**Background**

Commercial gyms want a chest-supported seated row machine for the upper and middle back. The user sits, leans the chest on a pad and pulls. Members differ widely in size and strength, and many train without staff nearby. The maker is a small welding shop that will build 100 machines a year. It cannot pay for casting patterns or moulds, and its lathe takes nothing longer than 600 mm.

**Goals**

- Built-in resistance of at least 70 kg, changed without handling loose weights, in steps of 5.5 kg at most, the first included.
- At the lightest setting, the pull starts with no more than 160 N at the grips.
- Grip travel of at least 600 mm, with three hand positions.
- A seated user can bring the loaded grips at least 120 mm closer before the hands take the load.
- Seat and chest pad each adjust by at least 150 mm, in steps of 30 mm or less.

**Constraints**

- Floor space 2,150 mm long and 1,350 mm wide, with the grips included.
- Clear height 2,150 mm, also while the machine is put together on site.
- Mass 240 kg at most.
- Users up to 150 kg. The seat takes 1.5 times that weight, anywhere on the pad.
- Each foot may push with 900 N.
- It stands on a level floor without anchors, also when a user steps on at one side.
- Indoors, in use all day, with sweat and disinfectant.
- Works cost of 2,200 euros at most.

---

**What the user loads**

A 150 kg user with the factor of 1.5 puts 150 × 9.81 × 1.5 = 2,200 N on the seat. Each foot pushes with 900 N. The resistance sets the load on everything that moves, so I settle the stack first and work outward.

**A stack in line with the user**

Loose discs are ruled out, so the weight is a pinned stack between guide rods. Standing beside the user, a 488 mm wide tower would add to the 1,197 mm across the grips and make 1,685 mm, against 1,350 allowed. The tower therefore stands in front, at the end of a flat spine.

The grips sit on a swinging lever. Hung from overhead, it would return by its own weight, but a gantry astride the user needs about 4 m more frame tube. At 7.2 kg/m that is 29 kg, and takes a 217 kg machine past 240. So the lever pivots just above the spine and rests at 56° to the floor. Starting at 30° would give more travel, but moves its head 819 × (cos 30° − cos 56°) = 250 mm forward, and the machine past its length.

**Lever, cable and travel**

The outer grips are 974 mm from the pivot, the shortest radius of the three pairs. The lever turns 45.5°, which gives 773 mm. A cable runs from its head under one pulley and over another to the stack, which rises 693 mm.

With all 78 kg pinned, the cable pulls with 765 N. At its greatest leverage the hands need 765 × 0.898 / 0.974 = 705 N, and at most about 730 N with the lever's weight.

Two arms carry an upright grip, an outer grip and a bent inner grip each. One tube through the arm makes both the outer and the inner one.

**Why the lever has a spring**

Flat bar of 101.6 × 25.4 mm, cut to 260 mm, gives 4.8 kg a plate. Sixteen plates and their stem make 78 kg. Cast plates would need a pattern.

The lever weighs about 22 kg, with its centre some 0.75 m from the pivot, and it passes over the pivot during the row. At the end it leans toward the user with 216 × 0.75 × sin 25.5° = 70 Nm. One plate and the stem, 6.2 kg, draw back with only 51 Nm, so the lever would stay there. Two plates, 11 kg, would give 90 Nm, but a first step of twice the 5.5 kg allowed. The stem is therefore pinned to the top plate alone. With a full top plate that would still be 6.2 kg, so two holes of 55 mm, cut with a core drill, bring the first step down to 5.3 kg.

That draws back with only 44 Nm. A tension spring from the lever's stem to the strut adds 171 N × 0.276 m = 47 Nm at the end of the row, and 44 + 47 − 70 = 21 Nm are left to bring the lever back. At rest the spring's line passes 19 mm from the pivot, so it hardly changes the starting pull. There the stack takes 40 Nm and the lever's weight 55 Nm, which makes 95 / 0.974 = 98 N at the outer grips.

**Bringing the grips to the hands**

A foot pedal turns in bearings under the strut that braces the spine to the tower. Its acetal roller pushes the lever's stem until the hands take over. After about 30° a stop arm meets a rubber bumper, with the grips 157 mm closer. At full stack the foot needs roughly 600 N. The foot bar starts straight down, though, some 0.8 m in front of the seat post, where a leg pushes mostly forward. If a seated user can't press that hard, the bar must sit lower, so that it moves forward too. A spring lifts the pedal again, and the roller then rests 16 mm clear of the lever.

**Pads that slide and lock**

Each pad sits on a 44.45 mm square slider with eight holes 25 mm apart. A spring plunger carries the load, and a star knob pushes the slider into the opposite corner of its socket to take out the play. The sliders are stainless, because sliding and clamping would wear through paint. A keeper screw in a slot stops either pad from being pulled out.

On the seat, the 11 mm plunger bears on a 2.1 mm wall: 2,200 / (11 × 2.1) = 95 MPa. With the load at the pad's front edge, the slider sees about 95 MPa at its holes and the 9.53 mm seat plate about 140 MPa.

**Standing without anchors**

The tower's foot is 794 mm long, and the spine is narrow at the seat. A user stepping on the outer edge of a tread tips the machine with 1,470 × 0.20 = 290 Nm. The machine holds with at least 2,130 × 0.22 = 470 Nm, taking its centre no further forward than the lever's pivot. With a foot only as wide as the uprights, the same sum gives 390 against 320 Nm.

**Work for a saw and a welder**

Nearly all the frame and lever is one tube, 101.6 × 50.8 × 3.175 mm, in S235, with S355 for the lever's arms. It is sawn with flat mitres, drilled in jigs, MIG welded and powder coated. Lugs, flanges and caps are laser cut. Bolts through tubes pass sleeves or threaded inserts, so that tightening cannot crush the walls.

Weight plates are faced to 24.8 mm, because rolled thickness errors would add up until the lowest holes no longer met the stem's. The 1,713 mm guide rods are too long for the lathe. They are ground bar, cut, tapped at one end and hard chromed. Grips are knurled aluminium, anodised against sweat.

Pillow blocks, pulleys, the cable with its ends, plate bushes, buffers, ball and star knobs, plugs and fasteners are bought.

**Assembly under a low ceiling**

Dropping the rods in from above would need over 3.5 m. Instead they stand in the stack bar, tilted 4° out from under the top bar, while bumpers and plates go on. They then swing upright and hang from M12 bolts put in from above. A 100 mm bolt reaches about 1,990 mm as it enters.

Next the base is bolted to the tower, and the buffers go on. Pedal, stop arm and spring follow, then the lever on its pillow blocks, and its spring. The cable's stud is screwed into the stem while its eye hangs free, and pulleys and eye are bolted in. Pads, plungers and clamps come last.

**Check against the brief**

- Resistance: met, 78 kg against 70.
- Steps: met, 5.3 kg for the first and 4.8 kg for the others, against 5.5.
- Starting pull: met, about 98 N at the outer grips, against 160.
- Grip travel and hand positions: met, 773 mm against 600, and three pairs.
- Grips brought closer: 157 mm against 120 by the pedal's travel, but not shown for a seated user at full stack; to be tried before release.
- Pad adjustment: met, 175 mm in 25 mm steps for both, against 150 and 30.
- Floor space: met, 1,923 × 1,197 mm within 2,150 × 1,350.
- Height: met, 1,915 mm over the rod bolts, and about 1,990 mm plus a hand during assembly, under 2,150.
- Mass: met, 217 kg against 240.
- Seat load: at the front edge, hand sums give 140 MPa in the stainless plate, below its yield of about 210. The pad's corners and the post's joint with the spine are to be tested.
- Foot load: met on the footrest by hand sums, with 245 MPa at the tread's edge in S355. The pedal's joint with its axle is to be tested.
- Standing free: met by the sum above.
- All-day use: to be tested, also for the hooks of the lever's spring, which see about 720 MPa. Paint, zinc and pad covers are still to be tested with sweat and disinfectant.
- Cost: not costed; material, bought parts and shop hours must be added up against 2,200 euros before release. One main tube size, flat-bar weights and bought bearings serve it.

Some weak spots stay open. At the lightest setting the pull fades to about 20 N at the end of the row, so bearing friction must stay low; if the lever hangs there, it needs a stronger spring. At its last hole the chest slider has only 62 mm left in its sleeve and depends on its clamp. Its hold with the clamp loose has to be worked out. The stack has no guard in the model yet, and needs one where people train alone. Finger room between the inner grips and the chest pad is estimated at 29 mm. That room, the stops under a dropped load and the access for spanners need trying on the first machine.

design.py (build123d, millimetres) builds the pieces and their assembly, and ends with product, the parts list, where each made piece names the folder of its shop programs. Its other words: bodies: what moves as one, the first standing still; joins: how the copies of a body hold; joints: a tree, each at 0 in the pose drawn; stops: copies that meet at the end of a range; couples: gears, screws, belts and cables; followers: pushed along until they touch; springs: their two ends; cables: drawn only; order: each copy with the way it comes from, and how far; show: about six seconds of the product at work; carries: the load of its use; yearly: how many are made in a year; spec: the ratings, loads, sizes and flows of such a product; turn: leaves its place by turning. Part 1 of 2:

FILE: design.py
"""Chest-supported seated row machine with an 80 kg stack. The tower is the front, at +x."""
from collections import namedtuple
from math import asin, atan2, cos, degrees, radians, sin

from build123d import *


# Stock
WIDE, THIN, WALL, CORNER = 101.6, 50.8, 3.175, 4.5  # frame tube
FLAT = (WIDE, THIN, WALL, CORNER)  # a section: across, high, wall, corner radius
SOCKET = (THIN, THIN, 2.7, CORNER)
SLIDER_W, PEDAL_W, STUB_H = 44.45, 38.1, 38.1
SMALL = (PEDAL_W, PEDAL_W, 2.7, 3.5)
CAP_T, LUG_T, FLANGE_T, SEAT_PLATE_T, SEAT_T = 3.04, 4.76, 6.35, 9.53, 15.88  # sheet and plate
COAT, FORK_PLAY = 0.08, 0.5  # powder coat, and the room that a welded fork leaves for it
SIDES = (-1, 1)

# Base
TOWER_X = 1710  # the tower's rear face
SEAT_X, SEAT_POST_TOP = 39, 394
CHEST_X, CHEST_POST_TOP, SLEEVE_X, SLEEVE_L = 520, 846, 428, 150
REST_X, REST_SLOPE, REST_HALF, REST_ARM_SLOPE = 731, 50, 397, -18  # footrest
TREAD_L, TREAD_W, TREAD_T, TREAD_R, TREAD_Y, TREAD_DROP = 240, 150, 3.42, 6, 320, 6
RIB_L, RIB_W, RIB_H, RIB_PITCH = 22, 4.2, 1, 38  # chequer pattern, embossed
STRUT_X, STRUT_SLOPE = 951, 53
BRACKET_X, BRACKET_Z, LUG_BOLT_Z = 1489, 757, 837
FLANGE_BOLT_Y, BOLT_EDGE, M14_HOLE, M10_HOLE = 85, 21, 15.5, 11
SPACER_D, SPACER_BORE, SPACER_HOLE, WELD_PREP, INSERT_TAP = 22.225, 15.875, 22.5, 1, 36  # sleeves that take the bolts through tubes

# Rubber stops
Buffer = namedtuple("Buffer", "d high thread stud")
BUFFER, REST_BUFFER, PEDAL_BUFFER = Buffer(40, 30, 8, 23), Buffer(50, 30, 10, 28), Buffer(30, 15, 8, 20)
BUFFER_AT, BUFFER_T, BUFFER_BOSS_D, BUFFER_BOSS_H = 100, 2, 38.1, 15  # along the strut
LANDING_AT = 840  # along the lever: the yoke comes to rest on a buffer at the strut's head
ROW, ROW_STOP_AT, STOP_BAR_L = 45.5, 790, 160  # the row ends on a buffer beside the chest slider
STOP_PIN_AT, STOP_PIN_D, BUMPER_Y = 607, 22.225, 56  # along the strut: the pedal's down stop on its far side
STOP_HUB, STOP_TIP, STOP_ARM_L, STOP_ARM_T, STOP_ARM_Y = 32, 8, 130, 19.05, 66
SQUARE, SQUARE_L, SQUARE_PLAY, AXLE_TAP = 24, 18.5, 0.2, 22  # the stop arm's seat on the pedal's axle

# Tower and stack
TOWER_H, TOWER_HALF, FOOT_HALF, STACK_BAR_Z = 1880, 244, 397, 136
ROD_D, ROD_Y, ROD_HOLE, ROD_BOLT = 19.05, 100, 19.5, 100
ROD_IN, ROD_TAP, ROD_LEAD, ROD_SLEEVE_BORE = 22, 25, 1, 12.7
ROD_DROP, ROD_TILT = 2, 4  # unbolted, the rods tilt out from under the top bar
PLATE_L, PLATE_BAR, PLATE_T, PLATE_EDGE, PLATES, LIFTED = 260, 25.4, 24.8, 1.5, 15, 5  # faced to thickness, so that the stem's holes line up
BUMPER_D, BUMPER_H = 50, 40
LIGHT_D, LIGHT_Y = 55, 49  # two holes in the top plate keep the first step under 5.5 kg
BUSH_D, BUSH_BORE, BUSH_L, BUSH_SINK, BUSH_TIGHT = 25, 19.5, 22, 28, 0.07
TOP_BUSH_D, TOP_BUSH_H = 28, 24
STEM_D, STEM_HOLE, STEM_PROUD, STEM_TIP, STEM_POINT, PIN_L = 22.225, 24, 45, 16, 10, 100  # proud enough for the cable's stud to end above the spring pin
SELECTOR_D, SELECTOR_HOLE, SELECTOR_IN, SELECTOR_GRIP, PARK_Y = 9.525, 11, 85, 20, 35
STEM_CROSS, SELECTOR_LEAD, STEM_PIT = 13, 2, 25  # a dropped stack's stem dips into the stack bar
STEM_TAP, STEM_RELIEF_D, STEM_DEEP = 24, 12.5, 48  # the cable's stud runs on into a relief under the stem's thread
STUD_IN, STUD_THREAD, STUD_L = 28, 56, 92  # the cable can be taken up by 20 and let out by 14
KNOB_D, KNOB_L, KNOB_BORE, WAIST_D, WAIST, MAGNET_T = 25.4, 36, 9.6, 16, (10, 24), 5
PULLEY_D, PULLEY_W, HUB_W, CABLE_R, CHEEK_H, CHEEK_SHIFT = 100, 22, 26, 45, 73, 26

# Pillow block UCP206
BLOCK_H, BLOCK_L, BLOCK_W, BLOCK_FOOT, BLOCK_BOLTS = 42.9, 165, 48, 17, 121
BLOCK_R, BLOCK_BODY, BALL_SEAT, RING_D, RING_L, RING_SHORT = 41.1, 31, 62, 39.7, 38.1, 15.9
JOURNAL, AXLE_BAR, GRUB_D, GRUB_L = 29.98, 31.75, 6, 5

# Lever: x along the stem from the pivot, z toward the user
PIVOT_X, LEAN, BLOCK_Y, STUB_END = 872, 56, 80, 123
TAIL, YOKE_AT, ARM_Y, ARM_L, HANDLE_AT = 25, 819, 325, 578, 527
HANDLE_D, HANDLE_WALL, GRIP_D, GRIP_WALL, PLUG_HEAD, PLUG_ROOM = 22.225, 3.175, 28.575, 3, 3, 16
GRIP_L, LONG_GRIP_L, NECK, LONG_NECK, BAND_D, BAND_L = 155, 195, 37, 50, 28, 6
BEND_LEG, BEND_R, BEND_ANGLE, BEND_NECK = 60, 60, 75, 22  # the inner grips pass the chest pad with 25 or more for the fingers
ANCHOR_W, ANCHOR_H, EYE_W, EYE_L = 38, 28, 14, 62

# Pedal: x along the long arm from the pivot, z along the short arm
PEDAL_AT, PEDAL_SLOPE, PEDAL_Y, PEDAL_BLOCK_Y = 496, 29, -91, 25
CRANK, CRANK_TAIL, REACH, FOOT_BAR_L, COPE, SPIGOT = 235, 36, 389, 282, 10, 24.9
ROLLER_D, ROLLER_W, ROLLER_BORE, ROLLER_BAR, ROLLER_STUD = 45, 40, 16, 22.225, 18  # at rest it is 16 clear of its track
TRACK_AT, TRACK_L = 735, 150  # along the lever's stem
SPRING_EYE_W, SPRING_EYE_H, SPRING_EYE_AT, SPRING_D, SPRING_WIRE = 22, 20, 38, 20, 2.2  # the spring is sized for the whole travel
LEVER_EYE_AT, STRUT_EYE_AT, LEVER_EYE_Y, LEVER_SPRING_D, LEVER_WIRE, LEVER_HOOK = 300, 720, 42, 22, 3, 3  # the lever's spring: 60 N at rest, 171 N at the end of the row

# Sliders: x into the socket from its mouth, z toward the index pin
SLIDER_L, SLIDER_WALL, HOLES, HOLE_PITCH, SET_HOLE, INDEX_HOLE = 397, 2.1, 8, 25, 188, 12
SEAT_FIRST, CHEST_FIRST = 88, SET_HOLE  # the first hole, from the pad
INDEX_AT, CLAMP_AT, BARREL_HOLE = 28, 48, 16.5
KEEPER_AT, KEEPER_D, SLOT_W, OVERRUN = 15, 6, 7.5, 5  # a screw in a slot of the far wall ends the travel
BOSS_D, BOSS_H, CLAMP_BOSS_D, CLAMP_BOSS_H, CLAMP_STUD = 22.225, 18, 15.875, 15, 30
BARREL_D, BARREL_BAR, BARREL_FLATS = 16, 19.05, 17
BARREL_L, BARREL_BORES = 47, ((11.1, 24), (9.8, 43), (7.2, 47))
NOSE_D, NOSE_L, NOSE_OUT, SHANK_D, BALL_STUD, INDEX_LIFT = 11, 25, 9, 7, 8.5, 8
INDEX_SPRING_D, INDEX_WIRE = 9.2, 0.8
PAD_PLATE, PAD_BOLTS = (160, 100), (120, 64)
BOARD_T, FOAM_T, COVER_T, WRAP, STAPLE_IN = 18, 30, 1, 15, 8
PAD_EDGE, SEAM_W, SEAM_H = 10, 3.5, 0.8
Pad = namedtuple("Pad", "length rear front rear_r front_r shift staples")
SEAT_PAD, CHEST_PAD = Pad(323, 230, 180, 16, 45, 12, 20), Pad(220, 200, 200, 16, 16, 0, 16)


def cosd(angle):
    return cos(radians(angle))


def sind(angle):
    return sin(radians(angle))


def sloped(x, z, slope=0):
    """A frame on the middle plane whose x rises by slope."""
    return Location((x, 0, z), (0, -slope, 0))


def frame(origin, x_dir, z_dir):
    return Plane(origin, x_dir, z_dir).location


def point(place, *local):
    return tuple((place * Pos(*local)).position)


def way(place, *local):
    return tuple((place * Pos(*local)).position - place.position)


X, Y, Z, BACK, NEAR, DOWN = (1, 0, 0), (0, 1, 0), (0, 0, 1), (-1, 0, 0), (0, -1, 0), (0, 0, -1)
LOW, HIGH = (Align.CENTER, Align.CENTER, Align.MIN), (Align.CENTER, Align.CENTER, Align.MAX)

# Worked-out places
HALF = THIN / 2
STACK_X, UPRIGHT_Y, FLANGE_X = TOWER_X + WIDE / 2, TOWER_HALF - HALF, TOWER_X - FLANGE_T
STACK_FLOOR = STACK_BAR_Z + HALF + BUMPER_H
STACK_TOP = STACK_FLOOR + (PLATES + 1) * PLATE_T
ROD_FOOT = STACK_BAR_Z - HALF + WALL + ROD_DROP
ROD_L = TOWER_H - THIN - ROD_FOOT
STEM_L = STEM_PROUD + (PLATES + 1) * PLATE_T + STEM_TIP
REST_Z = THIN + CORNER + (WIDE / 2 - CORNER) * sind(REST_SLOPE) + (THIN - CORNER) * cosd(REST_SLOPE)
REST_ARM_L = (REST_X - CHEST_X - WIDE / 2) / cosd(REST_ARM_SLOPE)
REST, STRUT = sloped(REST_X, REST_Z, REST_SLOPE), sloped(STRUT_X, THIN, STRUT_SLOPE)
BLOCK_Z = STUB_H + SEAT_T
LEVER = sloped(PIVOT_X, BLOCK_Z + BLOCK_H, LEAN)
PEDAL = STRUT * sloped(PEDAL_AT, -HALF - BLOCK_H, PEDAL_SLOPE - STRUT_SLOPE)
SPREAD = STRUT_SLOPE - PEDAL_SLOPE
ROLLER_AT = (CRANK * cosd(SPREAD) - BLOCK_H - THIN - PEDAL_BUFFER.high - ROLLER_D / 2) / sind(SPREAD)  # the roller rests on its buffer
ROLLER_REST = PEDAL_AT + ROLLER_AT * cosd(SPREAD) + CRANK * sind(SPREAD)  # along the strut
LANDING = LEVER * Pos(LANDING_AT, 0, -HALF - REST_BUFFER.high)
REST_BOSS_H = ((STRUT.inverse() * LANDING).position.Z - HALF) / cosd(LEAN - STRUT_SLOPE)
SOCKETS = [frame((SEAT_X, 0, SEAT_POST_TOP), DOWN, BACK), frame((SLEEVE_X, 0, CHEST_POST_TOP + HALF), X, Z)]
SLIDER_OUT = SET_HOLE - INDEX_AT
SLOT_L = (HOLES - 1) * HOLE_PITCH + 2 * OVERRUN + KEEPER_D
SLIDER_CORNER = SLIDER_W * sind(45) - SMALL[3] * (2 * sind(45) - 1)  # from the axis to the rounded corner
RIBS = [((i - 2.5 + k / 2) * RIB_PITCH, (j - 1.5 + k / 2) * RIB_PITCH, 45 - 90 * k) for k in (0, 1) for i in range(6 - k) for j in range(4 - k)]

# Sawn tubes lie along x from 0; start and end are the bevels of their cuts
Bore = namedtuple("Bore", "at along d depth tap sink", defaults=[False, 0])
Tube = namedtuple("Tube", "section length start end holes", defaults=[0, 0, ()])


def down(x, y, d, high=THIN, depth=None):
    return Bore((x, y, high / 2), DOWN, d, depth or high)


def across(x, d, wide=WIDE):
    return Bore((x, -wide / 2, 0), Y, d, wide)


def socket_holes(side):
    """The index pin's hole, the clamp boss's seat in the corner, and the keeper screw's thread."""
    c = HALF - CORNER * (1 - sind(45))
    return (down(INDEX_AT, 0, BARREL_HOLE, depth=6), Bore((CLAMP_AT, side * c, c), (0, -side * sind(45), -sind(45)), 16, 14),
            Bore((KEEPER_AT, -side * HALF, 0), (0, side, 0), KEEPER_D, 6, True))


SPINE = Tube(FLAT, FLANGE_X - CAP_T)
SEAT_POST = Tube(SOCKET, SEAT_POST_TOP - THIN, holes=socket_holes(1))
SLEEVE = Tube(SOCKET, SLEEVE_L, holes=socket_holes(-1))
CHEST_POST = Tube(FLAT, CHEST_POST_TOP - THIN)
REST_ARM = Tube((THIN, 88.9, WALL, CORNER), REST_ARM_L, REST_ARM_SLOPE, 90 - REST_SLOPE + REST_ARM_SLOPE)
REST_BEAM = Tube(FLAT, 2 * REST_HALF)
STUB = Tube((WIDE, STUB_H, WALL, CORNER), STUB_END - WIDE / 2)
PEDAL_BOLTS = [(PEDAL_AT + s * BLOCK_BOLTS / 2, t * PEDAL_BLOCK_Y) for t in SIDES for s in SIDES]
STRUT_TUBE = Tube(FLAT, (BRACKET_X - STRUT_X) / cosd(STRUT_SLOPE), STRUT_SLOPE - 90, STRUT_SLOPE,
                  [*(down(x, y, SPACER_HOLE) for x, y in PEDAL_BOLTS), down(BUFFER_AT, 0, M10_HOLE, depth=10),
                   across(STOP_PIN_AT, SPACER_HOLE), down(ROLLER_REST, 0, PEDAL_BUFFER.thread, depth=6)._replace(tap=True)])
BRACKET_BAR = Tube(FLAT, 2 * UPRIGHT_Y, -45, 45)
BRACKET_SIDE = Tube(FLAT, FLANGE_X - BRACKET_X - HALF, 0, 45)
TOWER_FOOT = Tube(FLAT, 2 * FOOT_HALF, holes=[across(FOOT_HALF + s * FLANGE_BOLT_Y, SPACER_HOLE) for s in SIDES])
UPRIGHT = Tube(FLAT, TOWER_H - HALF - THIN, 0, 45, [across(LUG_BOLT_Z - THIN, SPACER_HOLE)])
TOP_BAR = Tube(FLAT, 2 * UPRIGHT_Y, -45, 45, [down(UPRIGHT_Y + s * ROD_Y, 0, SPACER_HOLE) for s in SIDES])
STACK_BAR = Tube(FLAT, 2 * (UPRIGHT_Y - HALF), holes=[
    down(UPRIGHT_Y - HALF + y, 0, d, depth=10) for y, d in ((-ROD_Y, ROD_HOLE), (0, STEM_PIT), (ROD_Y, ROD_HOLE))])
LEVER_STEM = Tube(FLAT, TAIL + YOKE_AT - WIDE / 2, holes=[across(TAIL, 32)])
YOKE = Tube(FLAT, 2 * ARM_Y, -45, 45)
ARM = Tube(FLAT, ARM_L, 0, 45, [down(ARM_L - HANDLE_AT, 0, 22.5)])  # the cross handle passes through
CRANK_ARM = Tube(SMALL, CRANK_TAIL + CRANK - PEDAL_W / 2, holes=[across(CRANK_TAIL, 25, PEDAL_W)])
PEDAL_ARM = Tube(SMALL, REACH - COPE + ROLLER_AT + PEDAL_W / 2, holes=[across(REACH - COPE + ROLLER_AT, 22.5, PEDAL_W)])
SEAT_SLIDER, CHEST_SLIDER = (Tube((SLIDER_W, SLIDER_W, SLIDER_WALL, SMALL[3]), SLIDER_L, holes=[
    down(first + k * HOLE_PITCH, 0, INDEX_HOLE, SLIDER_W, 6) for k in range(HOLES)]) for first in (SEAT_FIRST, CHEST_FIRST))
SEAT_SLOT, CHEST_SLOT = (Plane((first + (HOLES - 1) * HOLE_PITCH / 2 - INDEX_AT + KEEPER_AT, s * SLIDER_W / 2, 0), X, (0, s, 0))
                         for first, s in zip((SEAT_FIRST, CHEST_FIRST), SIDES))

# Round tubes along z: outside, wall, length
Pipe = namedtuple("Pipe", "d wall length")
UPRIGHT_HANDLE = Pipe(HANDLE_D, HANDLE_WALL, NECK + GRIP_L - PLUG_ROOM)
GRIP, LONG_GRIP = Pipe(GRIP_D, GRIP_WALL, GRIP_L), Pipe(GRIP_D, GRIP_WALL, LONG_GRIP_L)
FOOT_BAR, BUMPER = Pipe(PEDAL_W, 2.7, FOOT_BAR_L), Pipe(BUMPER_D, 15, BUMPER_H)
OUTER_LEG, BEND_END = THIN + LONG_NECK + LONG_GRIP_L - PLUG_ROOM, BEND_NECK + GRIP_L - PLUG_ROOM
BENT_END = sloped(BEND_R * (1 - cosd(BEND_ANGLE)), BEND_LEG + BEND_R * sind(BEND_ANGLE), -BEND_ANGLE)

# Holes of the stack's pieces, which lie on z = 0
ROD_SEATS = [Bore((0, s * ROD_Y, PLATE_T), DOWN, BUSH_D, PLATE_T) for s in SIDES]
BUSH_SEATS, STEM_BORE = [seat._replace(sink=BUSH_SINK) for seat in ROD_SEATS], Bore((0, 0, PLATE_T), DOWN, STEM_HOLE, PLATE_T)
PLATE_HOLES = [*BUSH_SEATS, STEM_BORE, Bore((-WIDE / 2, 0, PLATE_T / 2), X, SELECTOR_HOLE, WIDE)]
# The stem is pinned to the top plate, which is lightened: 5.3 kg always rise
TOP_PLATE_HOLES = [*ROD_SEATS, STEM_BORE._replace(d=22.5), Bore((-WIDE / 2, 0, PLATE_T / 2), X, 8, WIDE),
                   *(Bore((0, s * LIGHT_Y, PLATE_T), DOWN, LIGHT_D, PLATE_T) for s in SIDES),
                   Bore((-WIDE / 2, PARK_Y, PLATE_T / 2), X, SELECTOR_HOLE, WIDE)]  # the last one parks the selector pin
STEM_HOLES = [Bore((-STEM_D / 2, 0, STEM_L - STEM_PROUD - PLATE_T / 2 - k * (PLATE_T + 2 * COAT)), X, STEM_CROSS if k else 8, STEM_D)
              for k in range(PLATES + 1)]  # at the pitch of the coated plates

# Turned pieces along z from 0: steps of (diameter, length), and thread reliefs of (diameter, width) at the last shoulder
BREAK = 0.5
AXLE_END = BLOCK_W / 2 + RING_SHORT
LEVER_AXLE = [(JOURNAL, AXLE_END), (AXLE_BAR, 2 * (BLOCK_Y - RING_SHORT)), (JOURNAL, AXLE_END)]
PEDAL_FACE, RING_FACE = PEDAL_Y - PEDAL_W / 2, PEDAL_BLOCK_Y + RING_L - RING_SHORT
PEDAL_AXLE = [(SPIGOT, PEDAL_W), (AXLE_BAR, -PEDAL_FACE - PEDAL_W - RING_FACE), (JOURNAL, RING_FACE + STOP_ARM_Y + SQUARE_L)]
ROLLER_PIN = [(ROLLER_BAR, -PEDAL_FACE - ROLLER_W / 2 - 0.3), (ROLLER_BORE - 0.15, ROLLER_W + 0.6), (10, ROLLER_STUD)]
PLUNGER = [(NOSE_D, NOSE_L), (SHANK_D, BARREL_L + NOSE_OUT - NOSE_L), (6, BALL_STUD)]
TOP_BUSH = [(TOP_BUSH_D, TOP_BUSH_H), (BUSH_D + BUSH_TIGHT, BUSH_L)]
STOP_PIN_L = WIDE / 2 + BUMPER_Y + BUMPER_H + 2
RELIEF = {6: (4.6, 2), 10: (7.8, 3.15), 16: (13.7, 3.15)}

# Blind threads for the rod bolts and the buffers' studs
ROD_THREAD = Bore((0, 0, ROD_L), DOWN, 12, ROD_TAP, True)
REST_BOSS_TAP = Bore((0, 0, 0), DOWN, REST_BUFFER.thread, REST_BUFFER.stud + 3, True)
STOP_BAR_TAP = Bore((0, 0, 0), DOWN, BUFFER.thread, BUFFER.stud + 3, True)


def drill(holes):
    for hole in holes:
        with Locations(Plane(hole.at, z_dir=-Vector(hole.along))):
            if hole.sink:
                CounterSinkHole(hole.d / 2, hole.sink / 2, hole.depth, 90)
            else:
                Hole(hole.d / 2, hole.depth)


def sawn(tube):
    wide, high, wall, corner = tube.section
    with BuildPart() as part:
        with BuildSketch(Plane.YZ.offset(-high)):
            RectangleRounded(wide, high, corner)
            RectangleRounded(wide - 2 * wall, high - 2 * wall, corner - wall, mode=Mode.SUBTRACT)
        extrude(amount=tube.length + 2 * high)
        split(bisect_by=Plane((0, 0, 0), z_dir=(cosd(tube.start), 0, -sind(tube.start))))
        split(bisect_by=Plane((tube.length, 0, 0), z_dir=(-cosd(tube.end), 0, sind(tube.end))))
        drill(tube.holes)
    return part.part


def pipe(d, wall, length):
    with BuildPart() as part:
        Cylinder(d / 2, length, align=LOW)
        Hole(d / 2 - wall)
    return part.part


def turned(steps, bore=0, threaded=False, edge=BREAK):
    """Round steps with broken ends; the last one may be a threaded stud with its relief."""
    with BuildPart() as part:
        z = 0
        for d, length in steps:
            with Locations((0, 0, z)):
                Cylinder(d / 2, length, align=LOW)
            z += length
        ends = part.faces().sort_by(Axis.Z)
        chamfer([*ends[0].edges(), *ends[-1].edges()], edge)
        if threaded:
            root, width = RELIEF[d]
            with BuildSketch(Plane.XY.offset(z - length)):
                Circle(d / 2)
                Circle(root / 2, mode=Mode.SUBTRACT)
            extrude(amount=width, mode=Mode.SUBTRACT)
        if bore:
            Hole(bore / 2)
    return part.part


def plate(length, width, corner, thick, holes=(), d=0):
    with BuildPart() as part:
        with BuildSketch():
            RectangleRounded(length, width, corner)
            for hole in holes:
                with Locations(hole):
                    Circle(d / 2, mode=Mode.SUBTRACT)
        extrude(amount=thick)
    return part.part


def lug(width, high, d, shift=0):
    """A round-ended lug: its hole at the origin, the middle of its foot at (-high, shift)."""
    with BuildPart() as part:
        with BuildSketch():
            SlotCenterPoint((-high, shift), (0, 0), width)
            split(bisect_by=Plane.YZ.offset(-high))
            Circle(d / 2, mode=Mode.SUBTRACT)
        extrude(amount=LUG_T)
    return part.part


# Base
def make_spine():
    return sawn(SPINE)


def make_seat_post():
    return sawn(SEAT_POST)


def make_chest_post():
    return sawn(CHEST_POST)


def make_chest_sleeve():
    return sawn(SLEEVE)


def make_footrest_arm():
    return sawn(REST_ARM)


def make_footrest_beam():
    return sawn(REST_BEAM)


def make_tread_plate():
    with BuildPart() as rib:
        with BuildSketch():
            SlotOverall(RIB_L + 2 * RIB_H, RIB_W + 2 * RIB_H)
        extrude(amount=RIB_H, taper=45)
    with BuildPart() as tread:
        add(plate(TREAD_L, TREAD_W, TREAD_R, TREAD_T))
        for z, mode in ((TREAD_T, Mode.ADD), (0, Mode.SUBTRACT)):
            with Locations(*[Location((x, y, z), turn) for x, y, turn in RIBS]):
                add(rib.part, mode=mode)
    return tread.part


def make_bearing_stub():
    return sawn(STUB)


def make_bearing_plate():
    return plate(BLOCK_L, 2 * BLOCK_Y - WIDE, 2, SEAT_T, [(s * BLOCK_BOLTS / 2, 0) for s in SIDES], 14)  # tapped M14


def make_strut():
    return sawn(STRUT_TUBE)


def make_strut_spacer():
    return turned([(SPACER_D, THIN)], SPACER_BORE, edge=WELD_PREP)  # welded in and dressed flush


def make_buffer_boss():
    return turned([(BUFFER_BOSS_D, BUFFER_BOSS_H)], 8)  # tapped M8

def make_rest_boss():
    """Its foot is mitred, so that the buffer meets the yoke squarely."""
    with BuildPart() as boss:
        Cylinder(BUFFER_BOSS_D / 2, 2 * REST_BOSS_H, align=HIGH)
        split(bisect_by=Plane(sloped(0, -REST_BOSS_H, STRUT_SLOPE - LEAN)))
        drill([REST_BOSS_TAP])
    return boss.part


def make_stop_bar():
    with BuildPart() as bar:
        Cylinder(BUFFER_BOSS_D / 2, STOP_BAR_L, align=HIGH)
        drill([STOP_BAR_TAP])
    return bar.part


def make_stop_pin():
    return turned([(STOP_PIN_D, STOP_PIN_L)], edge=WELD_PREP)  # welded in both walls, and dressed flush on the near side


def make_bracket_bar():
    return sawn(BRACKET_BAR)


def make_bracket_side():
    return sawn(BRACKET_SIDE)


LUG_L = LUG_BOLT_Z + BOLT_EDGE - BRACKET_Z + WIDE / 2

def make_bracket_lug():
    return plate(LUG_L, THIN, CORNER, FLANGE_T, [(LUG_L / 2 - BOLT_EDGE, 0)], M14_HOLE)


def make_spine_flange():
    return plate(2 * (FLANGE_BOLT_Y + BOLT_EDGE), THIN, CORNER, FLANGE_T, [(s * FLANGE_BOLT_Y, 0) for s in SIDES], M14_HOLE)


def make_end_cap():
    return plate(WIDE, THIN, CORNER, CAP_T)


def make_stub_cap():
    return plate(WIDE, STUB_H, CORNER, CAP_T)


def make_pulley_cheek():
    return lug(THIN, CHEEK_H, 10.5)


def make_top_cheek():
    return lug(THIN, CHEEK_H, 10.5, -CHEEK_SHIFT)  # it leans, so that its whole foot lies under the top bar


def make_spring_eye():
    return lug(SPRING_EYE_W, SPRING_EYE_H, 10.5)


# Tower and stack
def make_tower_foot():
    return sawn(TOWER_FOOT)


def make_upright():
    return sawn(UPRIGHT)


def make_top_bar():
    return sawn(TOP_BAR)


def make_stack_bar():
    return sawn(STACK_BAR)


def make_tower_insert():
    with BuildPart() as insert:
        add(turned([(SPACER_D, WIDE)], edge=WELD_PREP))  # welded in and dressed flush
        drill([Bore((0, 0, 0), Z, 14, INSERT_TAP)])  # tapped M14
    return insert.part


def make_rod_sleeve():
    return turned([(SPACER_D, THIN)], ROD_SLEEVE_BORE, edge=WELD_PREP)  # welded in and dressed flush


def make_guide_rod():
    with BuildPart() as rod:
        add(turned([(ROD_D, ROD_L)], edge=ROD_LEAD))
        drill([ROD_THREAD])
    return rod.part


def make_stack_bumper():
    return pipe(*BUMPER)


def weight(holes):
    with BuildPart() as part:
        Box(WIDE, PLATE_L, PLATE_BAR, align=LOW)
        fillet(part.edges().filter_by(Axis.Y), PLATE_EDGE)
        split(bisect_by=Plane.XY.offset(PLATE_T), keep=Keep.BOTTOM)
        drill(holes)
    return part.part


def make_weight_plate():
    return weight(PLATE_HOLES)


def make_top_plate():
    return weight(TOP_PLATE_HOLES)


def make_top_bush():
    return turned(TOP_BUSH, BUSH_BORE)


def make_selector_stem():
    with BuildPart() as stem:
        with BuildSketch(Plane.XZ):
            Polygon((0, 0), (STEM_POINT / 2, 0), (STEM_D / 2, STEM_TIP), (STEM_D / 2, STEM_L), (0, STEM_L), align=None)
        revolve(axis=Axis.Z)
        drill([*STEM_HOLES, Bore((0, 0, STEM_L), DOWN, 12, STEM_TAP)])  # tapped M12 for the cable's stud
        with Locations((0, 0, STEM_L - STEM_TAP)):
            Cylinder(STEM_RELIEF_D / 2, STEM_DEEP - STEM_TAP, align=HIGH, mode=Mode.SUBTRACT)
    return stem.part


def make_selector_pin():
    return turned([(SELECTOR_D, SELECTOR_IN + MAGNET_T + SELECTOR_GRIP)], edge=SELECTOR_LEAD)


def make_selector_knob():
    with BuildPart() as knob:
        add(turned([(KNOB_D, KNOB_L)]))
        with BuildSketch(Plane.XY.offset(WAIST[0])):
            Circle(KNOB_D / 2)
            Circle(WAIST_D / 2, mode=Mode.SUBTRACT)
        extrude(amount=WAIST[1] - WAIST[0], mode=Mode.SUBTRACT)
        drill([Bore((0, 0, 0), Z, KNOB_BORE, SELECTOR_GRIP)])
    return knob.part


# Lever
def make_lever_stem():
    return sawn(LEVER_STEM)


def make_lever_axle():
    return turned(LEVER_AXLE)


def make_yoke():
    return sawn(YOKE)


def make_lever_arm():
    return sawn(ARM)


def make_roller_track():
    return plate(TRACK_L, THIN, CORNER, LUG_T)


def make_cable_lug():
    return lug(ANCHOR_W, ANCHOR_H, 10.5)


def make_upright_handle():
    return pipe(*UPRIGHT_HANDLE)


def make_cross_handle():
    """One tube through both walls of the arm: the outer grip at one end, the inner grip past the bend."""
    with BuildPart() as handle:
        with BuildLine(Plane.XZ) as path:
            Line((0, -OUTER_LEG), (0, BEND_LEG))
            bend = JernArc((0, BEND_LEG), (0, 1), BEND_R, -BEND_ANGLE)
            PolarLine(bend @ 1, BEND_END, 90 - BEND_ANGLE)
        with BuildSketch(Plane.XY.offset(-OUTER_LEG)):
            Circle(HANDLE_D / 2)
            Circle(HANDLE_D / 2 - HANDLE_WALL, mode=Mode.SUBTRACT)
        sweep(path=path.line)
    return handle.part


def knurled(tube):
    """A grip, knurled between a bright band at each end."""
    return turned([(BAND_D, BAND_L), (tube.d, tube.length - 2 * BAND_L), (BAND_D, BAND_L)], tube.d - 2 * tube.wall)


def make_grip():
    return knurled(GRIP)


def make_long_grip():
    return knurled(LONG_GRIP)


# Pedal
def make_pedal_crank():
    return sawn(CRANK_ARM)


def make_pedal_arm():
    with BuildPart() as arm:
        add(sawn(PEDAL_ARM))
        drill([across(-COPE, FOOT_BAR.d, PEDAL_W)])  # coped to the foot bar
    return arm.part


def make_foot_bar():
    return pipe(*FOOT_BAR)


def make_pedal_cap():
    return plate(PEDAL_W, PEDAL_W, SMALL[3], CAP_T)


def make_pedal_axle():
    with BuildPart() as axle:
        add(turned(PEDAL_AXLE))
        end = axle.faces().sort_by(Axis.Z)[-1].center()
        with BuildSketch(Plane(end)):
            Circle(AXLE_BAR / 2)
            Rectangle(SQUARE, SQUARE, mode=Mode.SUBTRACT)
        extrude(amount=-SQUARE_L, mode=Mode.SUBTRACT)
        drill([Bore(end, DOWN, 10, AXLE_TAP)])  # tapped M10
    return axle.part


def make_stop_arm():
    """Its straight edge lands on the pedal's bumper."""
    with BuildPart() as arm:
        with BuildSketch() as outline:
            Polygon((0, -STOP_HUB), (STOP_ARM_L, STOP_HUB - 2 * STOP_TIP), (STOP_ARM_L, STOP_HUB), (0, STOP_HUB), align=None)
            fillet(outline.vertices().group_by(Axis.X)[-1], STOP_TIP - 2)
            Circle(STOP_HUB)
            RectangleRounded(SQUARE + SQUARE_PLAY, SQUARE + SQUARE_PLAY, 2.5, mode=Mode.SUBTRACT)
        extrude(amount=STOP_ARM_T)
    return arm.part


def make_roller_pin():
    return turned(ROLLER_PIN, threaded=True)


def make_roller():
    return turned([(ROLLER_D, ROLLER_W)], ROLLER_BORE)


SPRING_EYES = [PEDAL * frame((SPRING_EYE_AT, PEDAL_Y, CRANK - PEDAL_W / 2 - SPRING_EYE_H), DOWN, Y),
               frame((BRACKET_X + HALF, PEDAL_Y, BRACKET_Z - WIDE / 2 - SPRING_EYE_H), DOWN, Y),
               LEVER * frame((LEVER_EYE_AT, LEVER_EYE_Y, -HALF - SPRING_EYE_H), DOWN, Y),
               STRUT * frame((STRUT_EYE_AT, LEVER_EYE_Y, HALF + SPRING_EYE_H), Z, Y)]
SPRING_SPAN = SPRING_EYES[1].position - SPRING_EYES[0].position
HOOK_OFF = 3.7  # the hook's wire bears on the rim of the eye's hole
SPRING_L = SPRING_SPAN.length - 2 * HOOK_OFF
RETURN_SPRING = frame(SPRING_EYES[0].position + SPRING_SPAN.normalized() * HOOK_OFF, Y, SPRING_SPAN)


LEVER_SPAN = SPRING_EYES[3].position - SPRING_EYES[2].position
LEVER_SPRING_L = LEVER_SPAN.length - 2 * LEVER_HOOK
LEVER_SPRING = frame(SPRING_EYES[2].position + LEVER_SPAN.normalized() * LEVER_HOOK, Y, LEVER_SPAN)


def tension_spring(d, wire, length):
    r = (d - wire) / 2
    with BuildPart() as spring:
        with Locations((0, 0, 1.5 * r)):
            add(pipe(d, wire, length - 3 * r))
        with Locations(*[Location((0, 0, z), (90, 0, 0)) for z in (r, length - r)]):
            Torus(r, 0.45 * wire)  # open hooks
        Cylinder(d, length, align=LOW, mode=Mode.INTERSECT)
    return spring.part


def make_return_spring():
    return tension_spring(SPRING_D, SPRING_WIRE, SPRING_L)


def make_lever_spring():
    return tension_spring(LEVER_SPRING_D, LEVER_WIRE, LEVER_SPRING_L)


# Seat and chest pad
def slider(tube, slot):
    with BuildPart() as part:
        add(sawn(tube))
        with BuildSketch(slot):
            SlotOverall(SLOT_L, SLOT_W)
        extrude(amount=-SLIDER_WALL, mode=Mode.SUBTRACT)
    return part.part


def make_seat_slider():
    return slider(SEAT_SLIDER, SEAT_SLOT)


def make_chest_slider():
    return slider(CHEST_SLIDER, CHEST_SLOT)


PAD_HOLES = [(s * PAD_BOLTS[0] / 2, t * PAD_BOLTS[1] / 2) for s in SIDES for t in SIDES]


def make_seat_plate():
    return plate(*PAD_PLATE, 10, SEAT_PLATE_T, PAD_HOLES, 9)


def make_chest_plate():
    return plate(*PAD_PLATE, 10, LUG_T, PAD_HOLES, 9)


def make_index_boss():
    return turned([(BOSS_D, BOSS_H)], BARREL_D)  # tapped M16 x 1.5


def make_clamp_boss():
    return turned([(CLAMP_BOSS_D, CLAMP_BOSS_H)], 10)  # tapped M10


def make_index_barrel():
    """Its hexagon's shoulder seats on the boss."""
    with BuildPart() as barrel:
        with Locations(Location((0, 0, BARREL_L), (180, 0, 0))):
            add(turned([(BARREL_BAR, BARREL_L - BOSS_H), (BARREL_D, BOSS_H)], threaded=True))
        with BuildSketch():
            RegularPolygon(BARREL_FLATS / 2, 6, major_radius=False)
        extrude(amount=BARREL_L, mode=Mode.INTERSECT)
        drill([Bore((0, 0, 0), Z, d, depth) for d, depth in BARREL_BORES])
    return barrel.part


def make_index_plunger():
    return turned(PLUNGER, threaded=True)


INDEX_SPRING_L = BARREL_BORES[1][1] + NOSE_OUT - NOSE_L


def make_index_spring():
    return pipe(INDEX_SPRING_D, INDEX_WIRE, INDEX_SPRING_L)


def pad_outline(pad, grow=0):
    with BuildSketch() as outline:
        rear, front = pad.shift - pad.length / 2, pad.shift + pad.length / 2
        Polygon((rear, -pad.rear / 2), (front, -pad.front / 2), (front, pad.front / 2), (rear, pad.rear / 2), align=None)
        fillet(outline.vertices().group_by(Axis.X)[0], pad.rear_r)
        fillet(outline.vertices().group_by(Axis.X)[-1], pad.front_r)
        if grow:
            offset(amount=grow)
    return outline.sketch


def cushion(pad, bottom, grow=0):
    """The pad's rounded shape, from bottom up."""
    with BuildPart() as part:
        with BuildSketch(Plane.XY.offset(bottom)):
            add(pad_outline(pad, grow))
        extrude(amount=BOARD_T + FOAM_T + grow - bottom)
        fillet(part.faces().sort_by(Axis.Z)[-1].edges(), PAD_EDGE + grow)
    return part.part


def board(pad):
    with BuildPart() as part:
        extrude(pad_outline(pad), BOARD_T)
        with Locations(*[(x, y, BOARD_T) for x, y in PAD_HOLES]):
            CounterBoreHole(5, TEE_SEAT / 2, TEE_T)  # for tee nuts
    return part.part


def seamed(pad, grow=0):
    """The whole cushion, with the ridge of the seam round its top."""
    with BuildPart() as part:
        add(cushion(pad, -grow, grow))
        with BuildSketch(Plane.XY.offset(BOARD_T + FOAM_T + grow)):
            add(pad_outline(pad, -PAD_EDGE))
            add(pad_outline(pad, -PAD_EDGE - SEAM_W), mode=Mode.SUBTRACT)
        extrude(amount=SEAM_H, taper=55)
    return part.part


def cover(pad):
    with BuildPart() as part:
        add(seamed(pad, COVER_T))
        add(seamed(pad), mode=Mode.SUBTRACT)
        extrude(pad_outline(pad, -WRAP), -COVER_T, mode=Mode.SUBTRACT)  # it wraps round the board's edge
    return part.part


def staple_places(pad):
    edge = pad_outline(pad, -STAPLE_IN).wire()
    return [frame(edge @ t - Vector(0, 0, COVER_T), edge % t, DOWN) for t in ((k + 0.5) / pad.staples for k in range(pad.staples))]


def make_seat_board():
    return board(SEAT_PAD)


def make_chest_board():
    return board(CHEST_PAD)


def make_seat_foam():
    return cushion(SEAT_PAD, BOARD_T)


def make_chest_foam():
    return cushion(CHEST_PAD, BOARD_T)


def make_seat_cover():
    return cover(SEAT_PAD)


def make_chest_cover():
    return cover(CHEST_PAD)


# Bought parts. Thread: across flats, head, lock nut, and the washer's bore, outside and thickness
Metric = namedtuple("Metric", "flats head nut bore washer thick")
METRIC = {10: Metric(16, 6.4, 11.4, 10.5, 20, 2), 12: Metric(18, 7.5, 14.4, 13, 24, 2.5), 14: Metric(21, 8.8, 17, 15, 28, 2.5)}
BUTTON = {6: (10.5, 3.3, 4), 8: (14, 4.4, 5)}  # head, its height, key
LARGE_WASHER, STAPLE = Pipe(30, 9.75, 2.5), (12.8, 8, 0.65, 0.95)
TEE_D, TEE_SEAT, TEE_T, TEE_H = 22, 23, 1.5, 11
PLUG_L, PLUG_RIBS, PLUG_GRIP = 13, (4, 8, 12), 0.25  # ribs that bend over in the tube


def hexagon(flats, high):
    with BuildPart() as part:
        Cylinder(flats / 2 / cosd(30) + 0.1, high, align=LOW)
        chamfer(part.edges().filter_by(GeomType.CIRCLE), 0.07 * flats)
        with BuildSketch():
            RegularPolygon(flats / 2, 6, major_radius=False)
        extrude(amount=high, mode=Mode.INTERSECT)
    return part.part


def make_bolt(d, length):
    with BuildPart() as bolt:
        add(hexagon(METRIC[d].flats, METRIC[d].head))
        Cylinder(d / 2, length, align=HIGH)
        chamfer(bolt.faces().sort_by(Axis.Z)[0].edges(), 0.6)
    return bolt.part


def make_lock_nut(d):
    with BuildPart() as nut:
        add(hexagon(METRIC[d].flats, 0.75 * METRIC[d].nut))
        Cylinder(0.46 * METRIC[d].flats, METRIC[d].nut, align=LOW)
        fillet(nut.faces().sort_by(Axis.Z)[-1].edges(), 1.2)
        Hole(d / 2)
    return nut.part


def make_jam_nut():
    with BuildPart() as nut:
        add(hexagon(METRIC[12].flats, 6))
        Hole(6)
    return nut.part


def make_washer(d):
    m = METRIC[d]
    return pipe(m.washer, (m.washer - m.bore) / 2, m.thick)


def make_button_screw(d, length):
    head, high, key = BUTTON[d]
    with BuildPart() as screw:
        Cylinder(head / 2, high, align=LOW)
        fillet(screw.faces().sort_by(Axis.Z)[-1].edges(), 0.85 * high)
        Cylinder(d / 2, length, align=HIGH)
        with BuildSketch(Plane.XY.offset(high)):
            RegularPolygon(key / 2, 6, major_radius=False)
        extrude(amount=-0.6 * high, mode=Mode.SUBTRACT)
    return screw.part


def make_staple():
    crown, leg, wire, wide = STAPLE
    with BuildPart() as staple:
        with Locations((0, 0, wire)):
            Box(crown, wide, leg, align=HIGH)
        Box(crown - 2 * wire, wide, leg, align=HIGH, mode=Mode.SUBTRACT)
    return staple.part


def make_tee_nut():
    with BuildPart() as nut:  # prongs left off
        Cylinder(TEE_D / 2, TEE_T, align=LOW)
        Cylinder(5, TEE_H - TEE_T, align=HIGH)
        Hole(4)
    return nut.part

NIPPLE = Pos(0, 0, BLOCK_H) * Rot(0, 45, 0) * Pos(0, 0, BLOCK_R)
GRUBS = [Rot(0, 0, turn) * Location((JOURNAL / 2 + GRUB_L, 0, RING_L - 5), (0, 90, 0)) for turn in (30, 150)]


def make_block_housing():
    with BuildPart() as housing:
        add(plate(BLOCK_L, BLOCK_W, 14, BLOCK_FOOT))
        fillet(housing.edges().group_by(Axis.Z)[-1], 2)
        with BuildSketch(Plane.XZ):
            with Locations((0, BLOCK_H)):
                Circle(BLOCK_R)
            Rectangle(2 * BLOCK_R, BLOCK_H, align=(Align.CENTER, Align.MIN))
        extrude(amount=BLOCK_BODY / 2, both=True)
        with Locations(NIPPLE):
            Cylinder(3.5, 6)
            Cylinder(2.5, 16)
        with Locations((0, 0, BLOCK_H)):
            Sphere(BALL_SEAT / 2 + 0.2, mode=Mode.SUBTRACT)
        with BuildSketch(), GridLocations(BLOCK_BOLTS, 0, 2, 1):
            SlotOverall(21, 17)
        extrude(amount=BLOCK_FOOT, mode=Mode.SUBTRACT)
    return housing.part


def make_block_outer_ring():
    with BuildPart() as ring:
        Sphere(BALL_SEAT / 2)
        Cylinder(BALL_SEAT, 19, mode=Mode.INTERSECT)
        Hole(RING_D / 2 + 0.05)
        with Locations((0, 0, -9.5), (0, 0, 9.5)):
            Cylinder(26.5, 2.4, mode=Mode.SUBTRACT)  # seals
    return ring.part


def make_block_inner_ring():
    with BuildPart() as ring:
        add(turned([(RING_D, RING_L)], 30))
        with Locations(*GRUBS):
            Hole(GRUB_D / 2, GRUB_L + 1)
    return ring.part


def make_grub_screw():
    with BuildPart() as screw:
        Cylinder(GRUB_D / 2, GRUB_L, align=HIGH)
        chamfer(screw.faces().sort_by(Axis.Z)[0].edges(), 1)
        with BuildSketch():
            RegularPolygon(1.5, 6, major_radius=False)
        extrude(amount=-2, mode=Mode.SUBTRACT)
    return screw.part


def make_grease_cap():
    with BuildPart() as cap:
        Cylinder(5, 7, align=LOW)
        fillet(cap.faces().sort_by(Axis.Z)[-1].edges(), 2.5)
        Hole(2.3, 5)  # stretched over the nipple
    return cap.part


def make_pulley():
    with BuildPart() as pulley:
        Cylinder(PULLEY_D / 2, PULLEY_W)
        fillet(pulley.edges().filter_by(GeomType.CIRCLE), 2)
        with BuildSketch(Plane.XZ):
            with Locations((CABLE_R + 7.5, 0)):
                SlotOverall(20, 8)
        revolve(axis=Axis.Z, mode=Mode.SUBTRACT)
        with BuildSketch(Plane.XY.offset(PULLEY_W / 2), Plane.XY.offset(6 - PULLEY_W / 2)):  # dished between hub, ribs and rim
            Circle(CABLE_R - 7)
            Circle(21, mode=Mode.SUBTRACT)
            for turn in (15, 75, 135):
                Rectangle(PULLEY_D, 3, rotation=turn, mode=Mode.SUBTRACT)
        extrude(amount=-6, mode=Mode.SUBTRACT)
        Hole(8.25)
    return pulley.part


def make_pulley_hub():
    return Pos(0, 0, -HUB_W / 2) * pipe(16.4, 3.2, HUB_W)

def make_plate_bush():
    """Its collar lies in the plate's countersink, where the next plate shuts it in."""
    r, collar, sunk = (BUSH_D + BUSH_TIGHT) / 2, BUSH_SINK / 2 - 0.3, 0.3
    with BuildPart() as bush:
        with BuildSketch(Plane.XZ):
            Polygon((BUSH_BORE / 2, -sunk), (BUSH_BORE / 2, -BUSH_L), (r, -BUSH_L), (r, r - collar - sunk), (collar, -sunk), align=None)
        revolve(axis=Axis.Z)
    return bush.part


def make_cable_eye():
    with BuildPart() as eye:
        Cylinder(13, EYE_W - 4)
        with BuildSketch(Plane.YZ):
            Circle(4.5)
        extrude(amount=EYE_L)
        with Locations(Location((EYE_L - 20, 0, 0), (0, 90, 0))):
            Cylinder(7, 14)  # swaged sleeve
        Hole(8.05)
    return eye.part


def make_cable_eye_bush():
    return Pos(0, 0, -EYE_W / 2) * pipe(16, 3, EYE_W)


def make_cable_stud():
    with BuildPart() as stud:
        add(turned([(12, STUD_THREAD), (10, STUD_L - STUD_THREAD)]))
        with Locations((0, 0, STUD_THREAD)):
            add(hexagon(13, 8))
    return stud.part


def make_plug(d, wall):
    with BuildPart() as plug:
        Cylinder(d / 2, PLUG_HEAD, align=LOW)
        fillet(plug.faces().sort_by(Axis.Z)[-1].edges(), 1.5)
        Cylinder(d / 2 - wall - 1.5, PLUG_L, align=HIGH)
        with Locations(*[(0, 0, -z) for z in PLUG_RIBS]):
            Cylinder(d / 2 - wall + PLUG_GRIP, 1, align=LOW)
    return plug.part


def make_slider_plug():
    wide, _, wall, corner = SEAT_SLIDER.section
    with BuildPart() as plug:
        add(plate(wide, wide, corner, PLUG_HEAD))
        with Locations((0, 0, -PLUG_L)):
            add(plate(wide - 2 * wall - 3, wide - 2 * wall - 3, 1, PLUG_L))
        with Locations(*[(0, 0, -z) for z in PLUG_RIBS]):
            add(plate(wide - 2 * (wall - PLUG_GRIP), wide - 2 * (wall - PLUG_GRIP), corner - wall + PLUG_GRIP, 1))
    return plug.part


def make_buffer(size):
    with BuildPart() as rubber:
        with Locations((0, 0, BUFFER_T)):
            Cylinder(size.d / 2, size.high - BUFFER_T, align=LOW)
        fillet(rubber.faces().sort_by(Axis.Z)[-1].edges(), 3)
    return rubber.part


def make_buffer_plate(size):
    return Pos(0, 0, -size.stud) * turned([(size.thread, size.stud), (size.d, BUFFER_T)])


def make_spring_pin():
    with BuildPart() as pin:
        add(turned([(8, PIN_L)], 5))
        Box(1, 4, PIN_L, align=(Align.CENTER, Align.MIN, Align.MIN), mode=Mode.SUBTRACT)
    return pin.part


def make_ball_knob():
    with BuildPart() as ball:
        with Locations((0, 0, 10)):
            Sphere(12.5)
        split(bisect_by=Plane.XY)
        Hole(4.5, 10.5)
    return ball.part


def make_ball_insert():
    with BuildPart() as insert:
        Cylinder(4.5, 10.5, align=LOW)
        Hole(3, 9)
    return insert.part


def make_star_knob():
    with BuildPart() as knob:
        with BuildSketch(Plane.XY.offset(17)) as star:
            Circle(25)
            with PolarLocations(33, 7):
                Circle(10.5, mode=Mode.SUBTRACT)
            fillet(star.vertices(), 5)
        extrude(amount=17)
        fillet(knob.faces().sort_by(Axis.Z)[-1].edges(), 3)
        Cone(9, 12, 17, align=LOW)
        with Locations((0, 0, 34)):
            Hole(10, 0.8)
        Hole(5.5, 18)
    return knob.part


def make_star_stud():
    return turned([(10, CLAMP_STUD), (11, 18)])


# Places of the copies
def ends(place, length):
    """Both ends of a tube, facing out."""
    return [place * frame((0, 0, 0), Y, BACK), place * frame((length, 0, 0), Y, X)]


def cheeks(place, between):
    gap = between + FORK_PLAY
    return [place * Pos(0, 0, -gap / 2 - LUG_T), place * Pos(0, 0, gap / 2)]


def raised(seats, high):
    return [seat * Pos(0, 0, high) for seat in seats]


def behind(seats, grip):
    return [seat * Location((0, 0, -grip), (180, 0, 0)) for seat in seats]


def at(places, piece):
    return [place * piece for place in places]


SPINE_AT, BEAM_AT = sloped(CAP_T, HALF), REST * frame((0, -REST_HALF, -HALF), Y, Z)
FOOT_AT, STEM_AT = frame((STACK_X, -FOOT_HALF, HALF), Y, Z), LEVER * Pos(-TAIL, 0, 0)
STUBS = [frame((PIVOT_X, s * WIDE / 2, STUB_H / 2), (0, s, 0), Z) for s in SIDES]
ARMS = [LEVER * frame((YOKE_AT, s * ARM_Y, ARM_L), DOWN, (0, s, 0)) for s in SIDES]
CAPS = [ends(SPINE_AT, 0)[0], *ends(BEAM_AT, REST_BEAM.length), *ends(FOOT_AT, TOWER_FOOT.length), *(ends(p, 0)[0] for p in (STEM_AT, *ARMS))]
CRANK_AT, PEDAL_ARM_AT = PEDAL * frame((0, PEDAL_Y, -CRANK_TAIL), Z, BACK), PEDAL * Pos(COPE - REACH, PEDAL_Y, CRANK)
FOOT_BAR_AT = PEDAL * frame((-REACH, PEDAL_Y + PEDAL_W / 2 + 3, CRANK), X, NEAR)
ROLLER_AXIS = PEDAL * frame((ROLLER_AT, 0, CRANK), X, Y)
UPRIGHTS = [LEVER * frame((YOKE_AT + WIDE / 2, s * ARM_Y, HANDLE_AT), Z, X) for s in SIDES]
OUTERS = [LEVER * frame((YOKE_AT, s * (ARM_Y + HALF), HANDLE_AT), X, (0, s, 0)) for s in SIDES]
INNERS = [LEVER * frame((YOKE_AT, s * (ARM_Y - HALF), HANDLE_AT), X, (0, -s, 0)) for s in SIDES]
GRIPS = raised(UPRIGHTS, NECK) + raised([p * BENT_END for p in INNERS], BEND_NECK)
LONG_GRIPS = raised(OUTERS, LONG_NECK)
GRIP_ENDS = raised(GRIPS, GRIP_L) + raised(LONG_GRIPS, LONG_GRIP_L)
BLOCKS = [*(Location((PIVOT_X, s * BLOCK_Y, BLOCK_Z), 90 + 90 * s) for s in SIDES),
          *(STRUT * frame((PEDAL_AT, s * PEDAL_BLOCK_Y, -HALF), (s, 0, 0), DOWN) for s in SIDES)]
INSERTS = [p * Location((0, 0, BLOCK_H), (90, 0, 0)) for p in BLOCKS]
RINGS = raised(INSERTS, -RING_SHORT)
GRUB_SEATS = [ring * grub for ring in RINGS for grub in GRUBS]
PULLEYS = [frame((BRACKET_X + HALF, 0, BRACKET_Z + WIDE / 2 + CHEEK_H), Z, Y), frame((STACK_X - CABLE_R, 0, TOWER_H - THIN - CHEEK_H), DOWN, Y)]
ANCHOR = LEVER * frame((YOKE_AT + WIDE / 2 + ANCHOR_H, 0, 0), X, Y)
CABLE_SPAN = Vector(point(PULLEYS[0], -CABLE_R, 0, 0)) - ANCHOR.position
CABLE_EYE = frame(ANCHOR.position, CABLE_SPAN, Y)
WEIGHTS = [Pos(STACK_X, 0, STACK_FLOOR + k * PLATE_T) for k in range(PLATES + 1)]
RODS = [Pos(STACK_X, s * ROD_Y, 0) for s in SIDES]
STEM_TOP = Pos(STACK_X, 0, STACK_TOP + STEM_PROUD)
SELECTOR = WEIGHTS[PLATES - LIFTED] * frame((-WIDE / 2, 0, PLATE_T / 2), Y, BACK)
ROW_END = LEVER * Rot(0, -ROW, 0)
BUFFERS = [STRUT * Pos(BUFFER_AT, 0, HALF + BUFFER_BOSS_H), ROW_END * frame((ROW_STOP_AT, HALF + BUFFER_BOSS_D / 2, HALF + BUFFER.high), X, DOWN)]
ROLLER_SEAT, STOP_PIN = STRUT * Pos(ROLLER_REST, 0, HALF), STRUT * frame((STOP_PIN_AT, 0, 0), X, Y)
AXLE_SEAT = PEDAL * frame((0, STOP_ARM_Y + STOP_ARM_T, 0), X, Y)
SLIDERS = [p * Pos(-SLIDER_OUT, 0, 0) for p in SOCKETS]
PAD_PLATES = [p * frame((0, 0, 0), DOWN, BACK) for p in SLIDERS]
PADS = [p * Pos(0, 0, thick) for p, thick in zip(PAD_PLATES, (SEAT_PLATE_T, LUG_T))]
INDEXES = [p * Pos(INDEX_AT, 0, HALF) for p in SOCKETS]
CLAMPS = [p * Location((CLAMP_AT, 0, 0), (45 * s, 0, 0)) * Pos(0, 0, SLIDER_CORNER) for p, s in zip(SOCKETS, SIDES)]
KEEPERS = [p * frame((KEEPER_AT, s * HALF, 0), X, (0, s, 0)) for p, s in zip(SOCKETS, SIDES)]

# Seats of the washers, facing out of the work
TOWER_SEATS = [frame((FLANGE_X, s * y, z), Y, BACK) for y, z in ((FLANGE_BOLT_Y, HALF), (UPRIGHT_Y, LUG_BOLT_Z)) for s in SIDES]
PEDAL_SEATS = [STRUT * Pos(x, y, HALF) for x, y in PEDAL_BOLTS]
PIVOT_SEATS = [Pos(PIVOT_X + s * BLOCK_BOLTS / 2, t * BLOCK_Y, BLOCK_Z + BLOCK_FOOT) for t in SIDES for s in SIDES]
M14_NUTS = behind(PEDAL_SEATS, THIN + BLOCK_FOOT)
PULLEY_FORK, ANCHOR_FORK = (w + FORK_PLAY + 2 * LUG_T for w in (HUB_W, EYE_W))
PULLEY_SEATS, ANCHOR_SEAT = raised(PULLEYS, PULLEY_FORK / 2), raised([ANCHOR], ANCHOR_FORK / 2)
M10_NUTS = behind(PULLEY_SEATS, PULLEY_FORK) + behind(ANCHOR_SEAT, ANCHOR_FORK) + raised([ROLLER_AXIS], ROLLER_W / 2 + 0.3)
PAD_SEATS = behind([p * Pos(*hole) for p in PAD_PLATES for hole in PAD_HOLES], 0)

if __name__ == "__main__":
    assembly = Compound(children=[
        SPINE_AT * make_spine(),  # Spine-1
        frame((FLANGE_X, 0, HALF), Y, X) * make_spine_flange(),  # Spine flange-1
        SOCKETS[0] * make_seat_post(),  # Seat post-1
        frame((CHEST_X, 0, THIN), Z, Y) * make_chest_post(),  # Chest post-1
        SOCKETS[1] * make_chest_sleeve(),  # Chest sleeve-1
        sloped(REST_X, REST_Z, REST_ARM_SLOPE) * Pos(-REST_ARM_L, 0, 0) * make_footrest_arm(),  # Footrest arm-1
        BEAM_AT * make_footrest_beam(),  # Footrest beam-1
        *at([REST * Pos(-TREAD_DROP, s * TREAD_Y, 0) for s in SIDES], make_tread_plate()),  # Tread plate
        *at(STUBS, make_bearing_stub()),  # Bearing stub
        *at([ends(p, STUB.length)[1] for p in STUBS], make_stub_cap()),  # Stub cap
        *at([Pos(PIVOT_X, s * BLOCK_Y, STUB_H) for s in SIDES], make_bearing_plate()),  # Bearing plate
        STRUT * make_strut(),  # Strut-1
        *at(behind(PEDAL_SEATS, 0), make_strut_spacer()),  # Strut spacer
        frame((BRACKET_X + HALF, -UPRIGHT_Y, BRACKET_Z), Y, BACK) * make_bracket_bar(),  # Bracket bar-1
        *at([frame((FLANGE_X, s * UPRIGHT_Y, BRACKET_Z), BACK, (0, s, 0)) for s in SIDES], make_bracket_side()),  # Bracket side
        *at([frame((FLANGE_X, s * UPRIGHT_Y, BRACKET_Z - WIDE / 2 + LUG_L / 2), Z, X) for s in SIDES], make_bracket_lug()),  # Bracket lug
        *at(CAPS, make_end_cap()),  # End cap
        FOOT_AT * make_tower_foot(),  # Tower foot-1
        *at([frame((STACK_X, s * UPRIGHT_Y, THIN), Z, (0, s, 0)) for s in SIDES], make_upright()),  # Upright
        frame((STACK_X, -UPRIGHT_Y, TOWER_H - HALF), Y, Z) * make_top_bar(),  # Top bar-1
        frame((STACK_X, HALF - UPRIGHT_Y, STACK_BAR_Z), Y, Z) * make_stack_bar(),  # Stack bar-1
        *at(behind(TOWER_SEATS, FLANGE_T), make_tower_insert()),  # Tower insert
        *at(raised(RODS, TOWER_H - THIN), make_rod_sleeve()),  # Rod sleeve
        *at(cheeks(PULLEYS[0], HUB_W), make_pulley_cheek()),  # Pulley cheek
        *at(cheeks(PULLEYS[1], HUB_W), make_top_cheek()),  # Top cheek
